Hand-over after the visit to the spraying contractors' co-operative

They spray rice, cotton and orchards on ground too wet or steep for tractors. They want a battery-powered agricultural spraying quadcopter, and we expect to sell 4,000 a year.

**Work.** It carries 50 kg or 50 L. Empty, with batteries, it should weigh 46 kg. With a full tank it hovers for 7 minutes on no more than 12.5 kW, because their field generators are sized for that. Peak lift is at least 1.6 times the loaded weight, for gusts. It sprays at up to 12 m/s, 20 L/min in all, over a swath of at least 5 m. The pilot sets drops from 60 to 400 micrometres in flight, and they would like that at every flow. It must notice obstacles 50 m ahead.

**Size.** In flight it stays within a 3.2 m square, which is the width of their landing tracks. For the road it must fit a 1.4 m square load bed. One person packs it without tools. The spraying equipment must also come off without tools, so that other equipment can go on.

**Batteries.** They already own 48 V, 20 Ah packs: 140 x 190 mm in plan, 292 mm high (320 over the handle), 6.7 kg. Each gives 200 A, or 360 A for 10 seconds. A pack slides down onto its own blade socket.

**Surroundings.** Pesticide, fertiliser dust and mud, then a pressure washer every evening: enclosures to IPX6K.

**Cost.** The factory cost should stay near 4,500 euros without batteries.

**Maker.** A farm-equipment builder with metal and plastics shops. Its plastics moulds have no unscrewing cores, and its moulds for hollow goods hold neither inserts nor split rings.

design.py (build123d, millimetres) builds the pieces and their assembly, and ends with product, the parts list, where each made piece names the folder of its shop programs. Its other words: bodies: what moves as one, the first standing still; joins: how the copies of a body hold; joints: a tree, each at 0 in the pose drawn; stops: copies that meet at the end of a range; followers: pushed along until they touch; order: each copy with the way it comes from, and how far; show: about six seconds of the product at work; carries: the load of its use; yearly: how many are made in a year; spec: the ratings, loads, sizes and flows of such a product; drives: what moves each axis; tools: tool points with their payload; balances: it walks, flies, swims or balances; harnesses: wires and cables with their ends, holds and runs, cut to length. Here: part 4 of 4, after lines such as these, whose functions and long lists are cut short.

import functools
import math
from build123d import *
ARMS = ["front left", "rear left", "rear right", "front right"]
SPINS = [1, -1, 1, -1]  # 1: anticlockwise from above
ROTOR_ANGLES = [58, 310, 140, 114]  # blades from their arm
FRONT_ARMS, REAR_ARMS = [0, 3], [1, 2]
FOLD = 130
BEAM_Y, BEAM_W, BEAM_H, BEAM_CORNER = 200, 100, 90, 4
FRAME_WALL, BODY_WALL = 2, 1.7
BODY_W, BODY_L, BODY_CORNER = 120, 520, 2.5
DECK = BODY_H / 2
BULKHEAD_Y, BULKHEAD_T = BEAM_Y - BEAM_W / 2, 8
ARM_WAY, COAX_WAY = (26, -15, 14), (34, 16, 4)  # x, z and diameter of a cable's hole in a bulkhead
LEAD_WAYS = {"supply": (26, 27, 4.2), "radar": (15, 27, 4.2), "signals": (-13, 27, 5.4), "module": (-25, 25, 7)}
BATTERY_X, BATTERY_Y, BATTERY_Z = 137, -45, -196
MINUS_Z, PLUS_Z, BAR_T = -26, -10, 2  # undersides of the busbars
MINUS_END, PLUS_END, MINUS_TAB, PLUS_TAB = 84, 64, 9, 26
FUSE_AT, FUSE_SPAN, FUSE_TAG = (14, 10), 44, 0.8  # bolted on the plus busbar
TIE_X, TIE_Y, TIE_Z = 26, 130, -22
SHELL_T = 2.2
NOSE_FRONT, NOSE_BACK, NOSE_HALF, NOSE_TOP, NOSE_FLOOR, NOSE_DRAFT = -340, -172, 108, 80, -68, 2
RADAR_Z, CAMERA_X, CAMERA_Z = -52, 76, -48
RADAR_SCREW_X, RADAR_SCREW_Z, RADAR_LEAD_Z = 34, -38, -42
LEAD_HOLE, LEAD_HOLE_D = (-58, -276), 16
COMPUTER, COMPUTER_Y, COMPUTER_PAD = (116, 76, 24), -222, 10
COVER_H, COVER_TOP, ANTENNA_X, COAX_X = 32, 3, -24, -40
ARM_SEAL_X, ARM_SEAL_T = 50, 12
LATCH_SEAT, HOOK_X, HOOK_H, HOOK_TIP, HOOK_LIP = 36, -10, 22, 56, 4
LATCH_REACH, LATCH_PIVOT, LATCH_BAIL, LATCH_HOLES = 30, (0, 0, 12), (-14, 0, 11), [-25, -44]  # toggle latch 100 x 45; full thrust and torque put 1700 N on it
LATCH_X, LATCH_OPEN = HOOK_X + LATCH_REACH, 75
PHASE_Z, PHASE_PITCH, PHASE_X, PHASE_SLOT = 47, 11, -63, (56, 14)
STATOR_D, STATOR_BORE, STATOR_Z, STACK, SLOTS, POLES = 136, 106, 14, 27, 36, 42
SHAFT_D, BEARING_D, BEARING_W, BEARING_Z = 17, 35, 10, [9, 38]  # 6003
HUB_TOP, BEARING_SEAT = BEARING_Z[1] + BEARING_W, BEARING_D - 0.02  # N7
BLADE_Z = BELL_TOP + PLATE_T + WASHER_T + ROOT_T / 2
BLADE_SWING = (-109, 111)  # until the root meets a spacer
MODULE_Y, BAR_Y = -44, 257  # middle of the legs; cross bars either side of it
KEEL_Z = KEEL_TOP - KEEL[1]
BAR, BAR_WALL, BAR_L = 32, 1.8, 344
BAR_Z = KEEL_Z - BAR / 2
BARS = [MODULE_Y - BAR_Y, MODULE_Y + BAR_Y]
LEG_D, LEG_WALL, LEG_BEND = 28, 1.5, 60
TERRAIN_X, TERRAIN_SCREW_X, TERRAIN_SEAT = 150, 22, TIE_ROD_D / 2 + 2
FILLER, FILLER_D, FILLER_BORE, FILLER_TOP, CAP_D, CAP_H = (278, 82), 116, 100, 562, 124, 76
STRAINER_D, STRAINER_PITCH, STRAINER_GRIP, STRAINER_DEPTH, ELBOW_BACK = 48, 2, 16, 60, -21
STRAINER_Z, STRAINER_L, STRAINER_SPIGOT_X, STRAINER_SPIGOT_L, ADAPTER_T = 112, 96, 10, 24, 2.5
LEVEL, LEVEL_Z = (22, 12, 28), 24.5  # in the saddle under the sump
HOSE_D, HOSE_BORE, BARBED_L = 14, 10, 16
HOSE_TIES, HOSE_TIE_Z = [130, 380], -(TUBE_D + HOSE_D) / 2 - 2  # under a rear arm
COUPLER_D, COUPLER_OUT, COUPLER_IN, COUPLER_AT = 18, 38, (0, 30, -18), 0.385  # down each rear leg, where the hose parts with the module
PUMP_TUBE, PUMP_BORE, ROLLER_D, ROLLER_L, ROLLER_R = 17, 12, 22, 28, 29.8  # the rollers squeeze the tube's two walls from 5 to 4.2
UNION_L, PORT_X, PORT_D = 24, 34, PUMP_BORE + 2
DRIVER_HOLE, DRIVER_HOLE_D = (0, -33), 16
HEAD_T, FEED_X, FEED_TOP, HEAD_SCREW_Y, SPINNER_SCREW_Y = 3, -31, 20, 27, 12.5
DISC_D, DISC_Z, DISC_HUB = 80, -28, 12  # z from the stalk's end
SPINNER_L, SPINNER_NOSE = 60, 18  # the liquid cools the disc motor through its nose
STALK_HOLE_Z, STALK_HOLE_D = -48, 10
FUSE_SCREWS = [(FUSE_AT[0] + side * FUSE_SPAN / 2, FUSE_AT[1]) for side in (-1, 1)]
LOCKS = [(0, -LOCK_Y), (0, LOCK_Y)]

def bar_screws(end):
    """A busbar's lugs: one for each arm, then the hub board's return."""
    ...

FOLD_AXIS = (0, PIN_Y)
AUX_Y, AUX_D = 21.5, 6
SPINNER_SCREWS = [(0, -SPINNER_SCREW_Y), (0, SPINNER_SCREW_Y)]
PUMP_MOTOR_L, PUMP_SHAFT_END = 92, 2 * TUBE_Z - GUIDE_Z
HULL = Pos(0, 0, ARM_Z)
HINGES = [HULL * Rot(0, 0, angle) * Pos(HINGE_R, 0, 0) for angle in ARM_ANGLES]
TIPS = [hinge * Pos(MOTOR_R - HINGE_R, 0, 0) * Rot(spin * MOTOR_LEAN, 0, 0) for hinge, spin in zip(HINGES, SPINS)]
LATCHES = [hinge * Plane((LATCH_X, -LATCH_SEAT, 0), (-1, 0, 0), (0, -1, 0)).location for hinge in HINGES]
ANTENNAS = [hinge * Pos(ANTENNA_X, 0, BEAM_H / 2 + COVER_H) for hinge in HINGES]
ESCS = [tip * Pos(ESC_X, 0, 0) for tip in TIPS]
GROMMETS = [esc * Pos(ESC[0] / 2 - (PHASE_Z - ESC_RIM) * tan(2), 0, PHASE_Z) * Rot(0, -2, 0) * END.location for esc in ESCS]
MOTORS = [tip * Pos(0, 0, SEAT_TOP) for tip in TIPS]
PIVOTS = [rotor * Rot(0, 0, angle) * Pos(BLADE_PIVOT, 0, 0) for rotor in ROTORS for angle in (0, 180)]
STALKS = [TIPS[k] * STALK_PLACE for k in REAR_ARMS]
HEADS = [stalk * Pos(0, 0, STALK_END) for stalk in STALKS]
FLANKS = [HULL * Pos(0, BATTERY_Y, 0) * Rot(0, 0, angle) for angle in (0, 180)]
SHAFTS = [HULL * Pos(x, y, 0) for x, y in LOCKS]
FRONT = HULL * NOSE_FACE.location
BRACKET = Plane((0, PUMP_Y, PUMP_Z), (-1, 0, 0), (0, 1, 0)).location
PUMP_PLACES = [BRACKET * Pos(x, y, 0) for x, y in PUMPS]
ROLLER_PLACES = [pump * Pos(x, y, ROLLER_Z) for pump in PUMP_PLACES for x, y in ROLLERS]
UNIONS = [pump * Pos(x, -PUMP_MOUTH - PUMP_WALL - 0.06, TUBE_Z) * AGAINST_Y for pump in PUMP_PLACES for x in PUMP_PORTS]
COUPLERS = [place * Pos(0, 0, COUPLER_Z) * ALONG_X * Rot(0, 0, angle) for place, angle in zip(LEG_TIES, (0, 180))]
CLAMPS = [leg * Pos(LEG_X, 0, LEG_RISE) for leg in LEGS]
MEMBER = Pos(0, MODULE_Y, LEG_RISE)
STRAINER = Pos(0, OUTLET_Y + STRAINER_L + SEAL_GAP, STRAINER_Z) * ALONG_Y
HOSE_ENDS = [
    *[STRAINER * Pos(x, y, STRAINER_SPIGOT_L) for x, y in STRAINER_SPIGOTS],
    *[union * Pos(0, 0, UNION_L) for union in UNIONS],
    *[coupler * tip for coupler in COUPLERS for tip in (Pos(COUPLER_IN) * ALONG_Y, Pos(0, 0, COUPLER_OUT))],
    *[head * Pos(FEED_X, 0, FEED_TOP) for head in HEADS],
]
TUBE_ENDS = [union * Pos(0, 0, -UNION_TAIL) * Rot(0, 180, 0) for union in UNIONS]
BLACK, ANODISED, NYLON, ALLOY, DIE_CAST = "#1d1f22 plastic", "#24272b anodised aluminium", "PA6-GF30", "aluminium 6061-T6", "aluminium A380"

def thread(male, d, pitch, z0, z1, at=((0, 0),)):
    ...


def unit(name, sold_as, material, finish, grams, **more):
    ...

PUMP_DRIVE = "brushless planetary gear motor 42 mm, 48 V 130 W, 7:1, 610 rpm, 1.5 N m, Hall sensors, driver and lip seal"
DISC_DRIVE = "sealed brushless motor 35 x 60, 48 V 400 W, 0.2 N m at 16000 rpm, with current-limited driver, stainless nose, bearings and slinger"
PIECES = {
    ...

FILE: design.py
    **unit("Pump shaft", PUMP_DRIVE, "stainless steel", "stainless steel", 38, threads=thread(False, 4, 0.7, PUMP_SHAFT_END, PUMP_SHAFT_END - 10)),
    **unit("Pump tube", "peristaltic pump tube 17 x 12", "silicone", "#e8dcb0 plastic", 32, tube=PUMP_TUBE, flexible=True),  # drawn round where the rollers pinch it shut
    **unit("Disc motor", DISC_DRIVE, "steel and aluminium", ANODISED, 205, threads=thread(False, 3, 0.5, 0, 6, SPINNER_SCREWS)),
    **unit("Disc shaft", DISC_DRIVE, "stainless steel", "stainless steel", 22, threads=thread(True, 5, 0.8, DISC_Z, DISC_Z - 7)),
    **unit("Level sensor", "contactless ultrasonic level sensor 12 V 0.5 W", "grommet plastic", BLACK, 30),
    **unit("Vent valve", "snap-in breather vent for a 12.2 hole, 12 L/min at 5 mbar", "PP", BLACK, 2),
    **unit("Strainer", "strainer element 50 mesh with sealing rim", "rubber FKM on stainless mesh", "stainless steel", 8),
}

# Bodies and joints

X, Y, Z = Vector(1, 0, 0), Vector(0, 1, 0), Vector(0, 0, 1)
SIDES = ["left", "right"]


def copies(name, k=0, per=1):
    """The copies of a piece that belong to arm, pump or side k."""
    return [f"{name}-{k * per + i + 1}" for i in range(per)]


def one(name, k):
    return f"{name}-{k + 1}"


def kit(k, *names):
    """Copies for k of several pieces, each a name or (name, how many)."""
    return [copy for name in names for copy in (copies(name, k) if isinstance(name, str) else copies(name[0], k, name[1]))]


def point(frame, *at):
    return [round(v, 3) for v in (frame * Pos(*at)).position]


def way(frame, direction):
    return [round(v, 6) for v in (frame * Pos(direction)).position - frame.position]


def blade(n):
    return one("Blade CCW" if SPINS[n // 2] > 0 else "Blade CW", n // 4 * 2 + n % 2)


def core_of(n):
    return blade(n).replace("Blade", "Blade core")


def tip_cap(k):
    return one("Black tip cap" if SPINS[k] > 0 else "Tip cap", k // 2)


def hinge(name, on, moves, frame, at, axis, **more):
    return {"name": name, "type": "hinge", "on": on, "moves": moves, "at": point(frame, *at), "axis": way(frame, axis), **more}


def stowed(k):
    """Joint values that lay both blades along their arm."""
    return {f"{ARMS[k]} rotor": 90 - ROTOR_ANGLES[k], f"{ARMS[k]} blade 1": 90, f"{ARMS[k]} blade 2": -90}


def unlatched(k):
    return {f"{ARMS[k]} latch": LATCH_OPEN, f"{ARMS[k]} bail": 90}


BODIES, JOINTS, STOPS, DRIVES, FOLLOWERS = {"frame": ["Main body-1"]}, [], [], [], []
SPIGOTS = 2 * ["Hose adapter-1"] + copies("Hose union", 0, 4) + sorted(2 * copies("Hose coupling", 0, 2)) + copies("Atomizer plate", 0, 2)
JOINS = [
    ["Computer pad-1", "Nose-1", "glue"],
    ["Flight computer-1", "Computer pad-1", "glue"],
    ["Level sensor-1", "Tank saddle-1", "press"],
    ["Tank saddle-1", "Cross member-1", "press"],
    *[[copy, "Tank-1", "weld"] for copy in (*copies("Filler neck", 0, 2), "Outlet elbow-1")],
    *[[copy, "Tank-1", "press"] for copy in kit(0, ("Hanger insert", 2), ("Tank insert", 2))],  # knurled and melted into their nests, since the mould holds no inserts
    *[[copy, "Wire retainer-1", "press"] for copy in copies("Busbar insert", 0, 11)],  # knurled and melted in, as are the stalks' inserts
    *[[copy, "Main body-1", "crimp"] for copy in kit(0, ("Deck rivet nut", 10), ("Flank rivet nut", 10))],
    *[[copy, one("Beam", k), "crimp"] for k in (0, 1) for copy in copies("Beam rivet nut", k, 6)],
    *[[copy, "Pump bracket-1", "press"] for copy in copies("Clinch nut", 0, 4)],
    *[[one("Blanking plug", n), one("Lead grommet", k), "press"] for n, k in enumerate(FRONT_ARMS)],
    *[[copy, "Keel-1", "press"] for copy in copies("Module buffer", 0, 4)],
    *[[one("Module mount", k), other, "glue"] for k in (0, 1) for other in ("Cross bar-2", one("Side buffer", k))],
    *[[one("Beam", k), other, "glue"] for k, end in enumerate(("Front", "Rear")) for other in ("Main body-1", f"{end} bulkhead-1")],
    *[[copy, "Main body-1", "press"] for copy in copies("Drain valve", 0, 2)],
    ["Stop valve-1", "Outlet elbow-1", "press"],
    *[[one("Hose end", n), spigot, "press"] for n, spigot in enumerate(SPIGOTS)],
    *[[*kit(n, "Hose clip", "Hose end"), "crimp"] for n in range(len(HOSE_ENDS))],
    *[[one("Pump hose clip", n), one("Pump tube", n // 2), "crimp"] for n in range(len(TUBE_ENDS))],
    *[["Bottom shield-1", copy, "rests"] for copy in copies("Module buffer", 0, 4)],  # so it stands; in flight the module hangs on the two locks
]
for k, arm in enumerate(ARMS):
    BODIES[f"{arm} arm"] = [tip_cap(k)] + kit(
        k, "Arm socket", ("Hinge bush", 2), ("Socket screw", 2), "Socket locating screw", "Latch base", ("Latch screw", 2), "Arm tube", "Arm seal", "Tube plug",
        "Motor seat", ("Seat screw", 3), "Seat locating screw", "Seat cover", ("Tip screw", 3),
        "Controller saddle", ("Controller clamp", 2), "Controller gasket", "Controller case", ("Controller screw", 4), "Thermal pad", "Controller board", ("Controller board screw", 6), "Lead grommet",
        "Motor base", ("Motor dowel", 2), ("Motor screw", 4), "Stator stack", "Stator winding", ("Motor bearing outer", 2),
    )
    BODIES[f"{arm} arm"] += kit(FRONT_ARMS.index(k), "Blanking plug") if k in FRONT_ARMS else []
    BODIES[f"{arm} latch lever"], BODIES[f"{arm} latch bail"] = kit(k, "Latch lever"), kit(k, "Latch bail")
    BODIES[f"{arm} hub"] = kit(
        k, "Motor shaft", "Motor bell", "Rotor ring", "Magnet ring", ("Motor bearing inner", 2), "Bearing spacer", "Shaft washer", "Shaft screw",
        ("Hub plate", 2), ("Hub spacer", 4), ("Hub screw", 4), "Hub loop", ("Blade washer", 4), ("Blade bolt", 2), ("Nut washer", 2), ("Blade nut", 2),
    )
    ready = {name: value for j in range(4) for name, value in (stowed(j) | unlatched(j)).items()}
    ready |= {f"{ARMS[(k + 2) % 4]} fold": 80, f"{ARMS[(k + 1) % 4]} fold": FOLD}
    JOINTS += [
        hinge(f"{arm} fold", "frame", f"{arm} arm", HINGES[k], (*FOLD_AXIS, 0), Z, range=[0, FOLD], after=ready, holds_by=kit(k, "Latch bail", "Hinge fork")),  # open; the strap round the folded arms is left out
        hinge(f"{arm} latch", f"{arm} arm", f"{arm} latch lever", LATCHES[k], LATCH_PIVOT, Y, range=[0, 100], holds_by=kit(k, "Latch lever", "Latch base")),  # past centre and on its catch; the bail is drawn stretched
        hinge(f"{arm} bail", f"{arm} latch lever", f"{arm} latch bail", LATCHES[k], LATCH_BAIL, -Y, range=[0, 90], holds_by="hand"),
        hinge(f"{arm} rotor", f"{arm} arm", f"{arm} hub", MOTORS[k], (0, 0, BEARING_Z[1]), Z),
    ]
    FOLLOWERS.append({"joint": f"{arm} bail", "between": kit(k, "Latch bail", "Hinge fork"), "pushed": True})
    STOPS += [{"joint": f"{arm} fold", "at": angle, "between": kit(k, "Arm socket", "Hinge fork")} for angle in (0, FOLD)]
    DRIVES.append({"joint": f"{arm} rotor", "by": kit(k, "Stator stack", "Magnet ring"), "rated": 18, "peak": 30, "speed": 2150 * 6})
    for i in (0, 1):
        name, n = f"{arm} blade {i + 1}", 2 * k + i
        BODIES[name] = [blade(n), core_of(n)]
        JOINTS.append(hinge(name, f"{arm} hub", name, PIVOTS[n], (0, 0, BLADE_Z), Z, range=sorted(SPINS[k] * angle for angle in BLADE_SWING), after={f"{arm} rotor": 90 - ROTOR_ANGLES[k]}, holds_by=[one("Blade washer", 2 * n), blade(n)]))
        JOINS += [[blade(n), core_of(n), "overmould"], [one("Motor dowel", n), one("Motor base", k), "press"], [one("Hinge bush", n), one("Arm socket", k), "press"], [one("Motor bearing outer", n), one("Motor base", k), "press"]]
    JOINS += [
        [*kit(k, "Arm socket", "Arm tube"), "clamp"],
        [*kit(k, "Motor seat", "Arm tube"), "clamp"],
        [*kit(k, "Controller saddle", "Arm tube"), "clamp"],
        [*kit(k, "Dust cover", "Hinge fork"), "glue"],
        [one("Hinge fork", k), one("Beam", k in REAR_ARMS), "glue"],
        [*kit(k, "Arm seal", "Arm tube"), "glue"],
        [*kit(k, "Tube plug", "Arm tube"), "glue"],
        [*kit(k, "Lead grommet", "Controller case"), "press"],
        [*kit(k, "Stator stack", "Motor base"), "glue"],
        [*kit(k, "Magnet ring", "Rotor ring"), "glue"],
        [*kit(k, "Rotor ring", "Motor bell"), "glue"],
        [*kit(k, "Motor shaft", "Motor bell"), "press"],
    ]
for k, side in enumerate(SIDES):
    end = ["front", "rear"][k]
    BODIES[f"{side} pump rotor"] = kit(k, "Pump shaft", ("Guide disc", 2), ("Roller pin", 3), ("Roller bearing inner", 6), "Guide washer", "Guide screw")
    BODIES[f"{ARMS[REAR_ARMS[k]]} arm"] += kit(k, "Stalk bracket", "Stalk mount", "Stalk nut", "Stalk insert", "Stalk", "Atomizer plate", "Funnel gasket", "Atomizer funnel", ("Funnel screw", 2), "Disc motor", ("Disc motor screw", 2), ("Hose tie", 2)) + kit(10 + k, "Hose end", "Hose clip")
    BODIES[f"{side} disc"] = kit(k, "Disc shaft", "Atomizer disc", "Disc nut")
    BODIES[f"{end} lock"] = kit(k, "Handle shaft", "Handle", "Handle pin", "Hook pin")
    JOINTS += [
        hinge(f"{side} pump", "frame", f"{side} pump rotor", PUMP_PLACES[k], (0, 0, 0), Z),
        hinge(f"{side} atomizer", f"{ARMS[REAR_ARMS[k]]} arm", f"{side} disc", HEADS[k], (0, 0, 0), Z),
        hinge(f"{end} handle", "frame", f"{end} lock", SHAFTS[k], (0, 0, DECK), Z, range=[0, 90], holds_by=kit(k, "Handle catch", "Handle")),  # a wing has to squeeze past the catch
    ]
    STOPS += [{"joint": f"{end} handle", "at": angle, "between": [one("Handle", k), pin]} for angle, pin in zip((0, 90), copies("Stop pin", k, 3))]
    DRIVES += [
        {"joint": f"{side} pump", "by": kit(k, "Pump motor", "Pump shaft"), "rated": 1.5, "peak": 3, "speed": 610 * 6},
        {"joint": f"{side} atomizer", "by": kit(k, "Disc motor", "Disc shaft"), "rated": 0.2, "peak": 0.3, "speed": 16000 * 6},
    ]
    for i in range(3):
        name, n = f"{side} roller {i + 1}", 3 * k + i
        BODIES[name] = kit(n, "Pump roller", ("Roller bearing outer", 2))
        JOINTS.append(hinge(name, f"{side} pump rotor", name, ROLLER_PLACES[n], (0, 0, ROLLER_L / 2), Z))
        JOINS += [[copy, one("Pump roller", n), "press"] for copy in copies("Roller bearing outer", n, 2)]
    JOINS += [
        [*kit(k, "Hook pin", "Handle shaft"), "press"],
        [*kit(k, "Handle pin", "Handle shaft"), "press"],
        [*kit(k, "Stalk insert", "Stalk"), "press"],
        [*kit(k, "Vent valve", "Filler cap"), "snap"],
        [*kit(k, "Filler seal", "Filler cap"), "press"],
        *[[copy, one("Arm tube", REAR_ARMS[k]), "clamp"] for copy in copies("Hose tie", k, 2)],
        *[[*kit(k, "Leg tie", other), "clamp"] for other in ("Leg", "Hose coupling")],
        [*kit(k, "Battery", "Side panel"), "snap"],
        *[[copy, one(other, k), how] for copy in copies("Hose union", k, 2) for other, how in (("Pump housing", "snap"), ("Pump tube", "press"))],
        *[[copy, one("Handle bridge", k), "press"] for copy in copies("Stop pin", k, 3)],
        [one("Handle catch", k), one("Stop pin", 3 * k + 2), "press"],
    ]

# Order of assembly


def put(what, direction=None, travel=0, frame=Location(), **more):
    step = {"put": [what] if isinstance(what, str) else what, **more}
    return step | {"from": way(frame, direction), "travel": travel} if travel else step


def group(name, steps, direction, travel, frame=Location()):
    return [{"group": name, "steps": steps}, put(f"@{name}", direction, travel, frame)]


def motor_steps(k):
    up, down = (lambda what, travel, d=d: put(what, d, travel, MOTORS[k]) for d in (Z, -Z))
    bell = [put(kit(k, "Motor bell")), up(kit(k, "Motor shaft"), 80), down(kit(k, "Rotor ring"), 45), down(kit(k, "Magnet ring"), 40)]
    return [
        put(kit(k, "Motor base")),
        down(copies("Motor dowel", k, 2), 12),
        up(kit(2 * k + 1, "Motor bearing outer", "Motor bearing inner"), 15),
        down(kit(k, "Bearing spacer"), 45),
        down(kit(2 * k, "Motor bearing outer", "Motor bearing inner"), 25),
        up(kit(k, "Stator stack", "Stator winding"), 45),
        *group(f"bell {k + 1}", bell, Z, 45, MOTORS[k]),
        down(kit(k, "Shaft washer"), 15),
        down(kit(k, "Shaft screw"), 25),
    ]


def arm_steps(k):
    root, tip = HINGES[k], TIPS[k]
    return [
        put(kit(k, "Arm socket")),
        put(one("Hinge bush", 2 * k), Z, 35),
        put(one("Hinge bush", 2 * k + 1), -Z, 35),
        *group(f"tube {k + 1}", [put(kit(k, "Arm tube")), put(kit(k, "Arm seal"), -X, 65, root), put(kit(k, "Tube plug"), X, 65, root)], X, 80, root),
        put(kit(k, "Socket locating screw"), -Z, 25),
        put(copies("Socket screw", k, 2), -Y, 30, root),
        put(kit(k, "Motor seat"), X, 120, tip),
        put(kit(k, "Seat locating screw"), Y * SPINS[k], 15, tip),
        *(group(f"atomizer {k}", atomizer_steps(k - 1), -Z, 50, STALKS[k - 1]) if k in REAR_ARMS else []),
        put(copies("Seat screw", k, 3), -Y, 30, tip),
        put(kit(k, "Seat cover"), Z, 70, tip),
        put(one("Tip screw", 3 * k + 2), -X, 20, tip),
        put(tip_cap(k), X, 40, tip),
        put(copies("Tip screw", k, 3)[:2], X, 85, tip),
    ]


def atomizer_steps(k):
    up, down = (lambda what, travel, d=d: put(what, d, travel, STALKS[k]) for d in (Z, -Z))
    head = [put(kit(k, "Atomizer plate")), up(kit(k, "Disc motor", "Disc shaft"), 60), down(copies("Disc motor screw", k, 2), 12)]
    return [
        put(kit(k, "Stalk")),
        *[up(kit(k, name), 20) for name in ("Stalk insert", "Stalk mount", "Stalk bracket", "Stalk nut")],
        *group(f"atomizer head {k + 1}", head, -Z, 50, STALKS[k]),
        down(kit(k, "Funnel gasket"), 40),
        down(kit(k, "Atomizer funnel"), 40),
        down(copies("Funnel screw", k, 2), 20),
        down(kit(k, "Atomizer disc"), 25),
        down(kit(k, "Disc nut"), 10),
    ]


def controller_steps(k):
    tip = TIPS[k]
    case = [put(kit(k, "Controller case")), *[put(kit(k, name), -Z, 40, tip) for name in ("Thermal pad", "Controller board", ("Controller board screw", 6))], put(kit(k, "Lead grommet"), X, 10, tip)]
    case += [put(one("Blanking plug", n), X, 12, tip) for n, arm in enumerate(FRONT_ARMS) if arm == k]
    return [
        put(kit(k, "Controller saddle"), Z, 40, tip),
        put(kit(k, "Controller gasket"), Z, 20, tip),
        *group(f"drive {k + 1}", case + group(f"motor {k + 1}", motor_steps(k), X, 20, tip), Z, 60, tip),  # plugged together on the bench
        put(copies("Controller clamp", k, 2), -Z, 35, tip),
        put(copies("Controller screw", k, 4), -Z, 55, tip),
        put(copies("Motor screw", k, 4), -Z, 150, tip),
    ]


def propeller_steps(k):
    up, down = (lambda what, d=d: put(what, d, 45, MOTORS[k]) for d in (Z, -Z))
    washers = copies("Blade washer", k, 4)
    steps = [
        put(one("Hub plate", 2 * k + 1)),
        up(kit(k, "Hub loop")),
        up(copies("Blade bolt", k, 2)),
        down(washers[1::2]),
        *[step for n in (2 * k, 2 * k + 1) for step in group(f"blade {n + 1}", [put(core_of(n)), put(blade(n), Z, 45, MOTORS[k])], -Z, 45, MOTORS[k])],
        *map(down, (washers[::2], copies("Hub spacer", k, 4), one("Hub plate", 2 * k), copies("Nut washer", k, 2), copies("Blade nut", k, 2))),
    ]
    return [*group(f"propeller {k + 1}", steps, Z, 20, MOTORS[k]), up(copies("Hub screw", k, 4))]


def hose_steps(*ends):
    return [put(one(name, n), Z, 20, HOSE_ENDS[n]) for n in ends for name in ("Hose end", "Hose clip")]


def pump_steps(k):
    rotor = [put(one("Guide disc", 2 * k)), put(copies("Roller pin", k, 3), Y, 20)]
    for n in range(3 * k, 3 * k + 3):
        bearings = [put(kit(2 * n + i, "Roller bearing outer", "Roller bearing inner"), side, 10) for i, side in enumerate((-Y, Y))]
        rotor += group(f"roller {n + 1}", [put(kit(n, "Pump roller")), *bearings], Y, 35)
    return [
        put(kit(k, "Pump motor", "Pump shaft"), -Y, 50),
        put(kit(k, "Pump housing"), Y, 45),
        put(copies("Pump screw", k, 4), Y, 60),
        put(copies("Hose union", k, 2), -Z, 25),
        *group(f"pump rotor {k + 1}", rotor, Y, 45),
        put(kit(k, "Pump tube"), in_place="threaded"),
        put(copies("Pump hose clip", k, 2), in_place="threaded"),
        *[put(what, Y, 30) for what in (one("Guide disc", 2 * k + 1), kit(k, "Guide washer"), kit(k, "Guide screw"), kit(k, "Pump cover"), copies("Pump cover screw", k, 4))],
    ]


PUMP_UNIT = [
    put("Pump bracket-1"),
    put(copies("Clinch nut", 0, 4), -Y, 10),
    put("Driver grommet-1", Y, 10),
    put(copies("Standoff", 0, 4), Y, 10),
    put(copies("Standoff screw", 0, 4), -Y, 10),
    put("Spray board-1", Y, 10),
    put(copies("Standoff screw", 1, 4), Y, 10),
    *pump_steps(0),
    *pump_steps(1),
]
TANK_UNIT = [
    put("Tank-1"),
    put(kit(0, ("Hanger insert", 2), ("Tank insert", 2)), Z, 20),
    put(copies("Tank hanger", 0, 2), Z, 10),
    put(copies("Filler neck", 0, 2), Z, 10),
    put("Outlet elbow-1", -Z, 25),
    put("Stop valve-1", Y, 95),
    put("Strainer-1", Y, 80),
    put("Hose adapter-1", Y, 10),
    put("Strainer nut-1", Y, 45),
    *[step for k in (0, 1) for step in group(f"cap {k + 1}", [put(kit(k, "Filler cap")), put(kit(k, "Filler seal"), -Z, 85)], Z, 85)],
    put(copies("Vent valve", 0, 2), Z, 10),
]
MEMBER_UNIT = [
    put("Cross member-1"),
    put("Tank saddle-1", -X, 320),
    put("Level sensor-1", X, 35),
    *[put(copies("Saddle washer", 0, 4)[n::2], side, 10) for n, side in enumerate((Z, -Z))],
    put("Terrain radar-1", -Z, 10),
    put(copies("Terrain radar screw", 0, 2), Z, 35),
]
MODULE = [
    put("Keel-1"),
    put(copies("Cross bar", 0, 2), -Z, 10),
    put(copies("Keel spacer", 0, 10), Z, 30),
    put(copies("Keel bolt", 0, 4), Z, 70),
    put(copies("Bar spacer", 0, 4), -Z, 45),
    put(copies("Keel nut", 0, 4), -Z, 15),
    put(copies("Hook bracket", 0, 2), Z, 10),
    *group("pumps", PUMP_UNIT, -Z, 20),
    put(kit(0, ("Hook bolt", 4), ("Bracket bolt", 2)), Z, 45),
    put(kit(0, ("Hook nut", 4), ("Bracket nut", 2)), -Z, 15),
    put(copies("Module buffer", 0, 4), Z, 10),
    put("Module mount-1", X, 80),
    put("Module mount-2", -X, 80),
    put(copies("Side buffer", 0, 2), Z, 10),
    *group("tank", TANK_UNIT, -Z, 200),
    put("Leg-1", X, 260),
    put("Leg-2", -X, 260),
    put(copies("Leg sleeve", 0, 4), Z, 35),
    put(kit(0, ("Tank bolt", 2), ("Hanger bolt", 2)), Z, 95),
    *group("cross member", MEMBER_UNIT, -Z, 60),
    *[put(one("Leg clamp", 2 * k), path=[[0, 0, 25], way(clamp, X * 120)]) for k, clamp in enumerate(CLAMPS)],
    put(["Leg clamp-2", "Leg clamp-4"], -Z, 25),
    put(copies("Hose coupling", 0, 2), Y, 30),
    put(copies("Leg tie", 0, 2), in_place="tied"),
    *hose_steps(*range(10)),
    put(copies("Clamp bolt", 0, 8), Z, 25),
    put(copies("Clamp nut", 0, 8), -Z, 15),
]
for k, (x, y) in enumerate(LOCKS):
    MODULE += [{"group": f"hook {k + 1}", "steps": [put(kit(k, "Handle shaft")), put(kit(k, "Hook pin"), X, 25)]}, put(f"@hook {k + 1}", Z, 25, turn={"at": [x, y, 0], "axis": [0, 0, 1], "angle": 90})]
NOSE_UNIT = [
    put("Nose-1"),
    put(["Forward radar-1", "Forward camera-1", "Downward camera-1"], Z, 10, FRONT),
    put(copies("Radar screw", 0, 2), -Z, 50, FRONT),
    put(copies("Camera nut", 0, 2), path=[way(FRONT, -Z * 14), [0, 0, 130]]),
    put("Nose grommet-1", -Z, 10),
]
AERIALS = ["Radio antenna-1", "Positioning antenna-1", "Positioning antenna-2", "Radio antenna-2"]
ORDER = [
    put("Main body-1"),
    put(copies("Deck rivet nut", 0, 10), Z, 15),
    *[put(copies("Flank rivet nut", k, 5), X, 15, FLANKS[k]) for k in (0, 1)],
    *group("retainer", [put("Wire retainer-1"), put(copies("Busbar insert", 0, 11), Z, 12)], Y, 430),
    put(copies("Drain valve", 0, 2), -Z, 10),
    put("Bottom shield-1", -Z, 20),
    put(copies("Shield screw", 0, 6), -Z, 25),
    put("Minus busbar-1", Z, 90),
    *[put(kit(k, name), X, 70, FLANKS[k]) for k in (0, 1) for name in ("Side panel", "Battery socket", ("Flank screw", 5))],
    put(["Terminal screw-1", "Terminal screw-3", *copies("Lug screw", 0, 5)], Z, 90),
    put("Plus busbar-1", Z, 70),
    put("Hub fuse-1", Z, 70),
    put(["Terminal screw-2", "Terminal screw-4", *copies("Lug screw", 0, 9)[5:], *copies("Fuse screw", 0, 2)], Z, 70),
    put("Hub board-1", Z, 50),
    put(copies("Hub board screw", 0, 4), Z, 50),
    put("Front bulkhead-1", -Y, 125),
    put("Rear bulkhead-1", Y, 125),
    put(copies("Beam", 0, 2), X, 360),
    put(copies("Beam rivet nut", 0, 12), Z, 15),
    *group("nose", NOSE_UNIT, Z, 125),
    put(kit(0, ("Nose sleeve", 2), ("Beam sleeve", 6)), Z, 100),
    put(copies("Beam washer", 0, 8), Z, 10),
    put(copies("Beam bolt", 0, 8), Z, 115),
    put(copies("Beam nut", 0, 8), -Z, 20),
    put(copies("Shell screw", 0, 2), Z, 45),
    put("Computer pad-1", Z, 35),
    put("Flight computer-1", Z, 30),
]
for k, root in enumerate(HINGES):
    ORDER += [
        put(kit(k, "Hinge fork"), X, 60, root),
        put(copies("Fork screw", 2 * k, 4), Z, 15),
        put(copies("Fork screw", 2 * k + 1, 4), -Z, 15),
        put(kit(k, "Dust cover"), X * math.copysign(1, root.position.X), 70),
        *group(f"antenna {k + 1}", [put(kit(k, "Hinge cover")), put(AERIALS[k], Z, 20), put(kit(k, "Antenna nut"), -Z, 35)], Z, 20),
        put(copies("Hinge cover screw", k, 2), Z, 45),
        *group(f"arm {k + 1}", arm_steps(k), X, 60, root),
        put(kit(k, "Hinge pin"), Z, 95),
        put(kit(k, "Pin clip"), -X, 15, root),
        put(kit(k, "Latch base", "Latch lever", "Latch bail"), path=[way(root, -X * (HOOK_LIP + 1)), way(root, -Y * 25)]),
        put(copies("Latch screw", k, 2), -Y, 35, root),
    ]
ORDER += group("spray module", MODULE, -Z, 320)
ORDER += [step for k in range(4) for step in controller_steps(k)]
ORDER += [
    *hose_steps(10, 11),
    put(copies("Hose tie", 0, 4), in_place="tied"),
    *[put(what, Y, 50) for what in ("Driver gasket-1", "Driver cover-1", copies("Driver cover screw", 0, 4))],
    *[put(what, Z, 40) for what in ("Hood gasket-1", "Central hood-1", copies("Hood screw", 0, 6), copies("Handle seal", 0, 2))],
    *[step for k in (0, 1) for step in group(f"bridge {k + 1}", [put(kit(k, "Handle bridge")), put(copies("Stop pin", k, 3), Z, 10), put(kit(k, "Handle catch"), Z, 15)], Z, 30)],
    put(copies("Bridge screw", 0, 4), Z, 20),
    put(copies("Handle", 0, 2), Z, 25),
    put("Handle pin-1", -Y, 20),
    put("Handle pin-2", Y, 20),
    *[put(what, Z, 105) for what in (["Canopy-1", "Tail cover-1"], copies("Canopy screw", 0, 4), copies("Shell screw", 1, 2))],
    *[step for k in range(4) for step in propeller_steps(k)],
    *[put(kit(k, "Battery", "Charge gauge"), Z, 330) for k in (0, 1)],
]


#
# 48 V: two 13S packs in parallel on the busbars, 260 A in loaded hover.
#   Arm harnesses: 16 mm2 to each speed controller, 65 A; its bridge drives the motor with 107 A through the phase leads. Both end in bullet plugs.
#   The packs give 400 A together, and 720 A for 10 s: four rotors at their peak take 660 A. They trip on a short.
#   The rear controllers each feed an atomizer, 8.3 A, through a 10 A fuse and a sealed plug.
#   Hub supply: 6.2 A, through a 20 A fuse on the busbar; an 8 A fuse feeds the module lead, and the spray board each pump through 5 A.
# 24 V, 1 A from the hub board, twice over: flight computer, 0.7 A with cameras and antennas on coax. 12 V, 1 A: forward radar.
# 12 V, 0.5 A and 3.3 V on spray board and controllers: level sensor, terrain radar, gate drivers, logic.
# Each controller has a throttle line of its own. The propulsion CAN (controllers and packs; a star, terminated at its centre, 250 kbit/s) repeats the demand.
# The payload CAN (radars and spray board, terminated at both ends) has its own isolated port. No motor has a brake; the rotors have no encoders.
# Stop: the hand controller's motor-stop shuts off all gates, as does the loss of both throttle and CAN; the packs' switches cut the supply.


def end_on(copy, by, frame, at, out, **more):
    return {"on": copy, "by": by, "at": point(frame, *at), "out": way(frame, out), **more}


def tie(copy, frame, at, along, **more):
    return {"tie": copy, "at": point(frame, *at), "along": way(frame, along), **more}


def clip(copy, frame, at, along, **more):
    return {"by": copy, "at": point(frame, *at), "along": way(frame, along), **more}


def tape(copy, frame, at, along, **more):
    return clip("tape", frame, at, along, on=copy, **more)  # a self-adhesive cable clip


def socket(board, ref, **more):
    return {"board": board, "ref": ref, **more}


def through(frame, *points):
    return [point(frame, *at) for at in points]


def cable(kind, d, start, end, *cores):
    """Cores are (net, colour, amps), pin to pin from 1."""
    listed = [[net, str(k + 1), str(k + 1), colour, amps] for k, (net, colour, amps) in enumerate(cores)]
    return {"kind": kind, "d": d, "from": start, "to": end, **({"cores": listed} if cores else {})}


def lead(name, after, start, end, via, kind, d, *cores, **holds):
    """One cable between two ends."""
    return {"name": name, "after": after, "ends": {"a": start, "b": end}, "holds": holds, "runs": [["a", *via, "b"]], "cables": [cable(kind, d, "a", "b", *cores)]}


def feed(net, amps):
    return [(net, "red", amps), ("GND", "black", amps)]


WORLD, HUB, SPRAY = Location(), "Hub board-1", "Spray board-1"
CAN = [("CANH", "yellow", 0.05), ("CANL", "green", 0.05)]
PAYLOAD_CAN = [("CAN2H", "white", 0.05), ("CAN2L", "blue", 0.05)]
THROTTLES = [(f"THROTTLE{k + 1}", colour, 0.01) for k, colour in enumerate(("brown", "orange", "violet", "grey"))]
RETURN = ("GND", "black", 0.05)
BULLET = {"amps": 150, "mm2": 25}  # gold-plated plugs, 6 across
PAIR, BUS, COAX, HOSE = ("2x0.14 twisted pair flex cable", 2.8), ("4x0.2 twisted pair cable", 4.2), ("RG178 coax", 1.8), ("black PU hose 14x10", HOSE_D)
PAIRS, AUX_CABLE = ("4x0.14 twisted pair flex cable", 3.9), ("3x0.75 silicone cable", 5.7)
AUX_CORES = [("SPIN", "white", 0.01), ("GND", "black", 8.3), ("AUX", "red", 8.3)]
PORTS = HULL * Pos(0, COMPUTER_Y - COMPUTER[1] / 2, DECK + SHELL_T + COMPUTER_PAD + 9)  # the computer's front face
BAY_SIDE, WALL_Y = BODY_W / 2 - BODY_WALL, BULKHEAD_Y - BULKHEAD_T / 2

HARNESSES = [
    {
        "name": "Hub supply",
        "after": "Fuse screw-1",
        "ends": {
            "hub": socket(HUB, "J1", after="Hub board screw-1"),
            "minus": end_on("Minus busbar-1", "ring M5", HULL, (0, MINUS_END, MINUS_Z + BAR_T), Y, row=[0, 0, 1]),
            "plus": end_on("Hub fuse-1", "ring M5", HULL, (*FUSE_SCREWS[1], PLUS_Z + BAR_T + FUSE_TAG), Y - X / 2, row=[0, 0, 1]),
        },
        "runs": [["hub", 135, *through(HULL, (-4, 56, 52), (-2, 110, 0)), "minus"], ["hub", 130, *through(HULL, (6, 54, 52), (12, 70, 22), (16, 48, 2)), "plus"]],
        "wires": [["GND", "minus.1", "hub.1", "AWG12 silicone black", 6.2], ["+48V", "plus.1", "hub.2", "AWG12 silicone red", 6.2]],
    },
]
FRONT_WALL = {name: clip("Front bulkhead-1", HULL, (x, -WALL_Y, z), Y) for name, (x, z, _) in LEAD_WAYS.items()}
for name, ref, way_out, end, via, kind, cores in (
    ("Computer supply", "J3", "supply", end_on("Flight computer-1", "lead", PORTS, (8, 0, 0), -Y), [120, "wall", 205, *through(HULL, (14, -255, 16), (8, -286, 42))], BUS, feed("+24VA", 0.7) + feed("+24VB", 0.7)),
    ("Computer signals", "J11", "signals", end_on("Flight computer-1", "lead", PORTS, (-6, 0, 0), -Y), [122, "wall", 205, *through(HULL, (-7, -255, 16), (-6, -288, 42))], ("10x0.14 twisted pair cable", 5.4), [*PAYLOAD_CAN, *THROTTLES[:1:-1], RETURN, RETURN, *THROTTLES[1::-1], *CAN]),
    ("Radar lead", "J4", "radar", end_on("Forward radar-1", "lead", FRONT, (0, RADAR_LEAD_Z, 0), -Z), [120, "wall", 175, point(HULL, 4, -245, -22)], BUS, feed("+12V", 0.5) + PAYLOAD_CAN),
):
    HARNESSES.append(lead(name, "Flight computer-1", socket(HUB, ref, fitted_in_place=True), end, via, *kind, *cores, wall=FRONT_WALL[way_out]))
for k, side in enumerate((1, -1)):
    port = end_on("Flight computer-1", "SMA", PORTS, (side * 50, 0, 0), -Y, keyed="labelled", fitted_in_place=True)
    camera = end_on(["Downward camera-1", "Forward camera-1"][k], "lead", FRONT, (side * CAMERA_X, CAMERA_Z, -12), -Z)
    contacts = end_on(one("Battery socket", k), "lead", HULL, (side * (BODY_W / 2 - 6), BATTERY_Y + 12, -12), -X * side)
    HARNESSES += [
        lead(f"Camera lead {k + 1}", "Flight computer-1", camera, port, [140, *through(HULL, (side * 74, -269, -30), (side * 56, -288, 45))], *COAX),
        lead(f"Pack data {k + 1}", "Hub board screw-1", contacts, socket(HUB, f"J{k + 9}", keyed="any will do: one bus"), [95, *through(HULL, (side * 43, -24, -8), (side * 52, -6, 16), (side * 46, 2, 32))], *PAIR, *CAN),
    ]
for k, (root, esc) in enumerate(zip(HINGES, ESCS)):
    sx, sy = (math.copysign(1, v) for v in tuple(root.position)[:2])
    board, bulkhead_copy = one("Controller board", k), f"{'Rear' if sy > 0 else 'Front'} bulkhead-1"
    quarter = lambda *points: through(HULL, *((sx * x, sy * y, z) for x, y, z in points))
    HARNESSES.append({
        "name": f"Arm {k + 1}",
        "after": one("Controller saddle", k),
        "ends": {
            "minus": end_on("Minus busbar-1", "ring M5", HULL, (*bar_screws(MINUS_END)[k], MINUS_Z + BAR_T), Y * sy, row=[0, 0, 1]),
            "plus": end_on("Plus busbar-1", "ring M5", HULL, (*bar_screws(PLUS_END)[k], PLUS_Z + BAR_T), Y * sy, row=[0, 0, 1]),
            "hub": socket(HUB, f"J{k + 5}", keyed="by their leads' lengths"),
            "supply": socket(board, "J1", by="bullet", out=way(esc, -Z), **BULLET),
            "signals": socket(board, "J4"),
        },
        "holds": {
            "finger": tie("Wire retainer-1", HULL, (sx * TIE_X, sy * TIE_Y, ARM_WAY[1]), Y),
            "wall": clip(bulkhead_copy, HULL, (sx * ARM_WAY[0], sy * WALL_Y, ARM_WAY[1]), Y),
            "seal": clip(one("Arm seal", k), root, (ARM_SEAL_X + ARM_SEAL_T / 2, 0, 0), X),
            "fork": {"at": point(esc, -110, 0, -8), "along": way(esc, X)},
        },
        "runs": [
            ["minus", 36, "finger"],
            ["plus", 59, "finger"],
            ["hub", 120 if sy > 0 else 150, *quarter((28, 62, 24)), "finger"],
            ["finger", 16, "wall"],
            {"via": ["wall", 400, *quarter((30, 190, -8), (80, 222, 18), (140, 178, 8)), point(root, -40, 0, 0), "seal"], "cover": "spiral"},
            {"via": ["seal", 380, "fork"], "cover": "braid"},
            ["fork", 95, "supply"],
            ["fork", 90, "signals"],
        ],
        "wires": [["+48V", "plus.1", "supply.1", "16 mm2 silicone red", 73], ["GND", "minus.1", "supply.2", "16 mm2 silicone black", 73]],
        "cables": [cable(*PAIRS, "hub", "signals", (f"THROTTLE{k + 1}>THROTTLE", "white", 0.01), RETURN, *CAN)],
    })
    HARNESSES.append({
        "name": f"Phases {k + 1}",
        "after": f"@motor {k + 1}",
        "ends": {
            "plugs": socket(board, "J2", by="bullet", out=way(esc, X - Z * 0.45), **BULLET),  # laid straight from the sockets' lands to the grommet
            "motor": end_on(one("Stator winding", k), "lead", MOTORS[k], (PHASE_X, 0, STATOR_Z - 5), -Z, row=way(esc, -Y), pitch=PHASE_PITCH),
        },
        "runs": [["plugs", 70, point(GROMMETS[k], 0, 0, 1), "motor"]],
        "wires": [[phase, f"plugs.{n + 1}", f"motor.{n + 1}", "AWG4 silicone black", 107] for n, phase in enumerate("UVW")],
    })
    walls = {}
    if sy > 0:
        walls = {end: clip("glue", HULL, (sx * COAX_WAY[0], y, COAX_WAY[1]), Y, on=f"{end} bulkhead-1") for end, y in (("Rear", WALL_Y), ("Front", -WALL_Y))}
        walls |= {name: tape("Main body-1", HULL, (sx * (BAY_SIDE - 0.9), y, 33), Y) for name, y in (("aft", 70), ("fore", -70))}
    aft = ["Rear", 85, "aft", 142, "fore", 85, "Front", 190] if walls else []
    lane = sx * (22 if sy > 0 else 36)
    ends = end_on(AERIALS[k], "lead", ANTENNAS[k], (0, 0, -13), -Z), end_on("Flight computer-1", "SMA", PORTS, (lane, 0, 0), -Y, keyed="labelled", fitted_in_place=True)
    via = [255 if walls else 315, point(root, COAX_X, 0, BEAM_H / 2), *quarter((150, 195, 38), (70, 205, 36)), *aft, *through(HULL, (lane * 0.9, -255, 22), (lane, -288, 48))]
    HARNESSES.append(lead(f"Antenna lead {k + 1}", one("Hinge cover screw", 2 * k), *ends, via, *COAX, **walls))

COUPLING = (110, BARS[0] + 40, BAR_Z)  # where the module's lead parts
MODULE_CORES = [(f"{bus}>{net}", colour, amps) for (bus, colour, amps), (net, _, _) in zip(PAYLOAD_CAN, CAN)] + [("GND", "black", 5.6)]
HARNESSES += [
    {
        "name": "Module lead",
        "after": "Flight computer-1",
        "ends": {"hub": socket(HUB, "J2", fitted_in_place=True), "plug": {"by": "M12 power 4", "at": list(COUPLING), "out": [1, 0, 0], "mates": "Spray module.plug", "after": "@spray module"}},
        "holds": {
            "wall": FRONT_WALL["module"],
            "nose": clip("Nose grommet-1", HULL, (*LEAD_HOLE, NOSE_FLOOR + 1), Z),
            "bar": tie("Leg-1", WORLD, (BAR_L / 2 + 18, BARS[0] - LEG_D / 2 - 4, BAR_Z), X, after="@spray module"),  # a releasable tie
        },
        "runs": [
            ["hub", 115, "wall", 185, point(HULL, -30, -250, -12), "nose"],
            {"via": ["nose", 400, [-58, -290, 465], [-10, -340, 445], [70, -358, 458], "bar"], "cover": "red sleeve"},
            ["bar", 190, [245, BARS[0] + 10, BAR_Z + 22], "plug"],
        ],
        "cables": [cable("4x1 star-quad cable", 7, "hub", "plug", *MODULE_CORES, ("MODULE>+48V", "red", 5.6))],
    },
    {
        "name": "Spray module",
        "after": "Clamp nut-1",
        "ends": {
            "plug": {"by": "M12 power 4", "at": list(COUPLING), "out": [-1, 0, 0], "mates": "Module lead.plug", "after": "@spray module"},
            **{f"j{n}": socket(SPRAY, f"J{n}", fitted_in_place=True, keyed="by their leads' lengths") for n in range(1, 6)},
            **{side: end_on(one("Pump motor", k), "lead", PUMP_PLACES[k], (21 * hand, 0, -75), X * hand) for k, (side, hand) in enumerate(zip(SIDES, (1, -1)))},
            "level": end_on("Level sensor-1", "lead", MEMBER, (LEVEL[2] / 2, 0, LEVEL_Z), X),
            "terrain": end_on("Terrain radar-1", "lead", MEMBER, (TERRAIN_X - 37.5, 0, -TERRAIN_SEAT - 5), -X),
        },
        "holds": {
            "keel": tie("Keel-1", WORLD, (0, -180, KEEL_Z - 4), Y),
            "middle": tie("Keel-1", WORLD, (0, -40, KEEL_Z - 4), Y),
            "aft": tie("Keel-1", WORLD, (0, 97, KEEL_Z - 4), Y),
            "fork": {"at": point(BRACKET, *DRIVER_HOLE, -30), "along": [0, 1, 0]},
            "grommet": clip("Driver grommet-1", BRACKET, (*DRIVER_HOLE, -1), Z),
            "member": tie("Cross member-1", MEMBER, (80, 0, -12.5), X),
            "elbow": tie("Outlet elbow-1", WORLD, (STRAINER_D / 2 + 2, 50, STRAINER_Z), Y + X / 5),
        },
        "runs": [
            {"via": ["plug", 120, "keel", 144, "middle", 141, "aft", 180, "fork", 30, "grommet"], "cover": "braid"},
            *[{"via": [side, 105, "fork"], "cover": "braid"} for side in SIDES],
            {"via": ["level", 124, [42, -22, 138], "elbow"], "cover": "braid"},
            {"via": ["terrain", 34, "member", 128, "elbow"], "cover": "braid"},
            {"via": ["elbow", 535, [42, 92, 118], [30, 145, 150], [0, 200, 240], [0, 266, 330], [0, 205, 395], "fork"], "cover": "braid"},
            *[["grommet", length, point(BRACKET, x, y, 38), f"j{n + 1}"] for n, (length, x, y) in enumerate(((68, 0, -22), (80, -14, -16), (80, 14, -16), (90, 16, -4), (90, -16, -4)))],
        ],
        "wires": [
            ["GND", "plug.3", "j1.3", "AWG18 silicone black", 5.6],
            ["+48V", "plug.4", "j1.4", "AWG18 silicone red", 5.6],
            *[[net, f"j{k + 2}.{n + 1}", f"{side}.{n + 1}", f"AWG22 silicone {colour}", amps] for k, side in enumerate(SIDES) for n, (net, colour, amps) in enumerate([*feed(f"PUMP{k}", 2.7), (f"SPEED{k}", "white", 0.01), (f"TACH{k}", "blue", 0.01)])],
            *[[net, f"j4.{n + 1}", f"level.{n + 1}", f"AWG26 silicone {colour}", amps] for n, (net, colour, amps) in enumerate([*feed("+12V", 0.05), ("ECHO", "white", 0.01)])],
        ],
        "cables": [cable("2x0.34 twisted pair", 3, "plug", "j1", *CAN), cable(*PAIRS, "j5", "terrain", *feed("+12V", 0.17), *CAN)],
    },
]
for k, (arm, side) in enumerate(zip(REAR_ARMS, (1, -1))):
    root, tip = HINGES[arm], TIPS[arm]
    outlet, inlet = 3 * k, k + 1
    union = lambda n: end_on(one("Hose union", n), "fitting", UNIONS[n], (0, 0, UNION_L), Z)
    coupler = lambda at, out: end_on(one("Hose coupling", k), "fitting", COUPLERS[k], at, out)
    spigot = end_on("Hose adapter-1", "fitting", STRAINER, (side * STRAINER_SPIGOT_X, 0, STRAINER_SPIGOT_L), Z)
    pads = socket(one("Controller board", arm), "J3", by="solder", out=way(tip, X - Z / 2 - Y / 4))
    motor = end_on(one("Disc motor", k), "lead", HEADS[k], (0, 0, SPINNER_L), Z)
    plug = lambda out, mate: {"by": "Superseal 3", "at": point(tip, -26, 46, -14), "out": way(tip, out), "row": way(tip, X), "mates": mate, "body": f"{ARMS[arm]} arm", "fitted_in_place": True, "after": one("Controller screw", 4 * arm)}
    via = [280, *through(STALKS[k], (0, 15, STALK_HOLE_Z), (0, -4, -100))]
    ties = {name: clip(copy, root, (x, 0, HOSE_TIE_Z), X) for name, copy, x in zip(("root", "arm"), copies("Hose tie", k, 2), HOSE_TIES)}
    HARNESSES += [
        lead(f"Atomizer outlet {k + 1}", one("Lead grommet", arm), pads, plug(Z, f"Atomizer lead {k + 1}.a"), [31, "grommet", 95], *AUX_CABLE, *AUX_CORES, grommet=clip(one("Lead grommet", arm), GROMMETS[arm], (AUX_Y, 0, -1), Z)),
        lead(f"Atomizer lead {k + 1}", f"@atomizer head {k + 1}", plug(-Z, f"Atomizer outlet {k + 1}.b"), motor, via, *AUX_CABLE, *AUX_CORES),
        lead(f"Suction hose {k + 1}", "Clamp nut-1", spigot, union(inlet), [345, [side * 40, 250, 170]], *HOSE),
        lead(f"Pump hose {k + 1}", "Clamp nut-1", union(outlet), coupler(COUPLER_IN, Y), [159, [side * 177, 318, 302]], *HOSE),
        {
            "name": f"Delivery hose {k + 1}",
            "after": one("Hose tie", 2 * k),
            "ends": {"leg": coupler((0, 0, COUPLER_OUT), Z), "disc": end_on(one("Atomizer plate", k), "fitting", HEADS[k], (FEED_X, 0, FEED_TOP), Z)},
            "holds": {**ties, "neck": tie(one("Stalk", k), STALKS[k], (-23.7, 0, -64), Z), "stalk": tie(one("Stalk", k), STALKS[k], (-26.5, 0, -170), Z)},
            "runs": [["leg", [338, 382][k], "root", 254, point(root, 260, 0, HOSE_TIE_Z - 18), "arm", 375, point(tip, -110, 0, -42), "neck", 107, "stalk", 97, "disc"]],
            "cables": [cable(*HOSE, "leg", "disc")],
        },
    ]

def running(turns, spraying=0):
    """Joint values after so many turns of the rotors, and of pumps and discs."""
    rotors = {f"{arm} rotor": 360 * turns * spin for arm, spin in zip(ARMS, SPINS)}
    return rotors | {f"{side} {name}": 360 * spraying * pace * hand for side, hand in zip(SIDES, (1, -1)) for name, pace in (("pump", 1), ("atomizer", 4))}


def all_arms(pose):
    return {name: value for k in range(4) for name, value in pose(k).items()}


FLOWS = [
    {"of": "water", "bar": 0.05, "in": [*FILLER, FILLER_TOP - 10], "out": point(STRAINER, STRAINER_SPIGOT_X, 0, STRAINER_SPIGOT_L - 3), "bore": 7},
    *[{"of": "water", "bar": 0, "in": point(head, FEED_X, 0, FEED_TOP - 3), "out": point(head, 7, 0, -16), "bore": 4} for head in HEADS],
]
PARKED = {name: value + running(6).get(name, 0) for name, value in all_arms(stowed).items()}
SHOW = [
    {"move": running(1), "seconds": 1},
    {"move": running(5, 2), "seconds": 3.2, "steady": True},  # spraying
    {"move": {name: value for name, value in PARKED.items() if "rotor" in name}, "seconds": 0.8},
    {"move": PARKED | {f"{arm} latch": LATCH_OPEN for arm in ARMS}, "seconds": 0.7},
    {"move": all_arms(unlatched), "seconds": 0.3},
    {"move": {f"{arm} fold": FOLD for arm in ARMS}, "seconds": 1.5},  # folded for the road
]

product = {
    "name": "Crop-spraying quadcopter, 50 L",
    "yearly": 4000,
    "pieces": PIECES,
    "bodies": BODIES,
    "joins": JOINS,
    "joints": JOINTS,
    "stops": STOPS,
    "followers": FOLLOWERS,
    "drives": DRIVES,
    "tools": [{"on": "Tank-1", "at": [0, MODULE_Y, 300], "payload_kg": 50}],
    "balances": True,
    "harnesses": HARNESSES,
    "order": ORDER,
    "show": SHOW,
    "carries": [{"on": ["Tank-1"], "newtons": 490}],
    "spec": {"grams": 46000, "volts": 48, "watts": 12500, "run_hours": 0.12, "flows": FLOWS, "loads": [{"on": "Motor base-1", "newtons": 455, "way": way(MOTORS[0], Z), "at": point(MOTORS[0], 0, 0, HUB_TOP)}]},
}
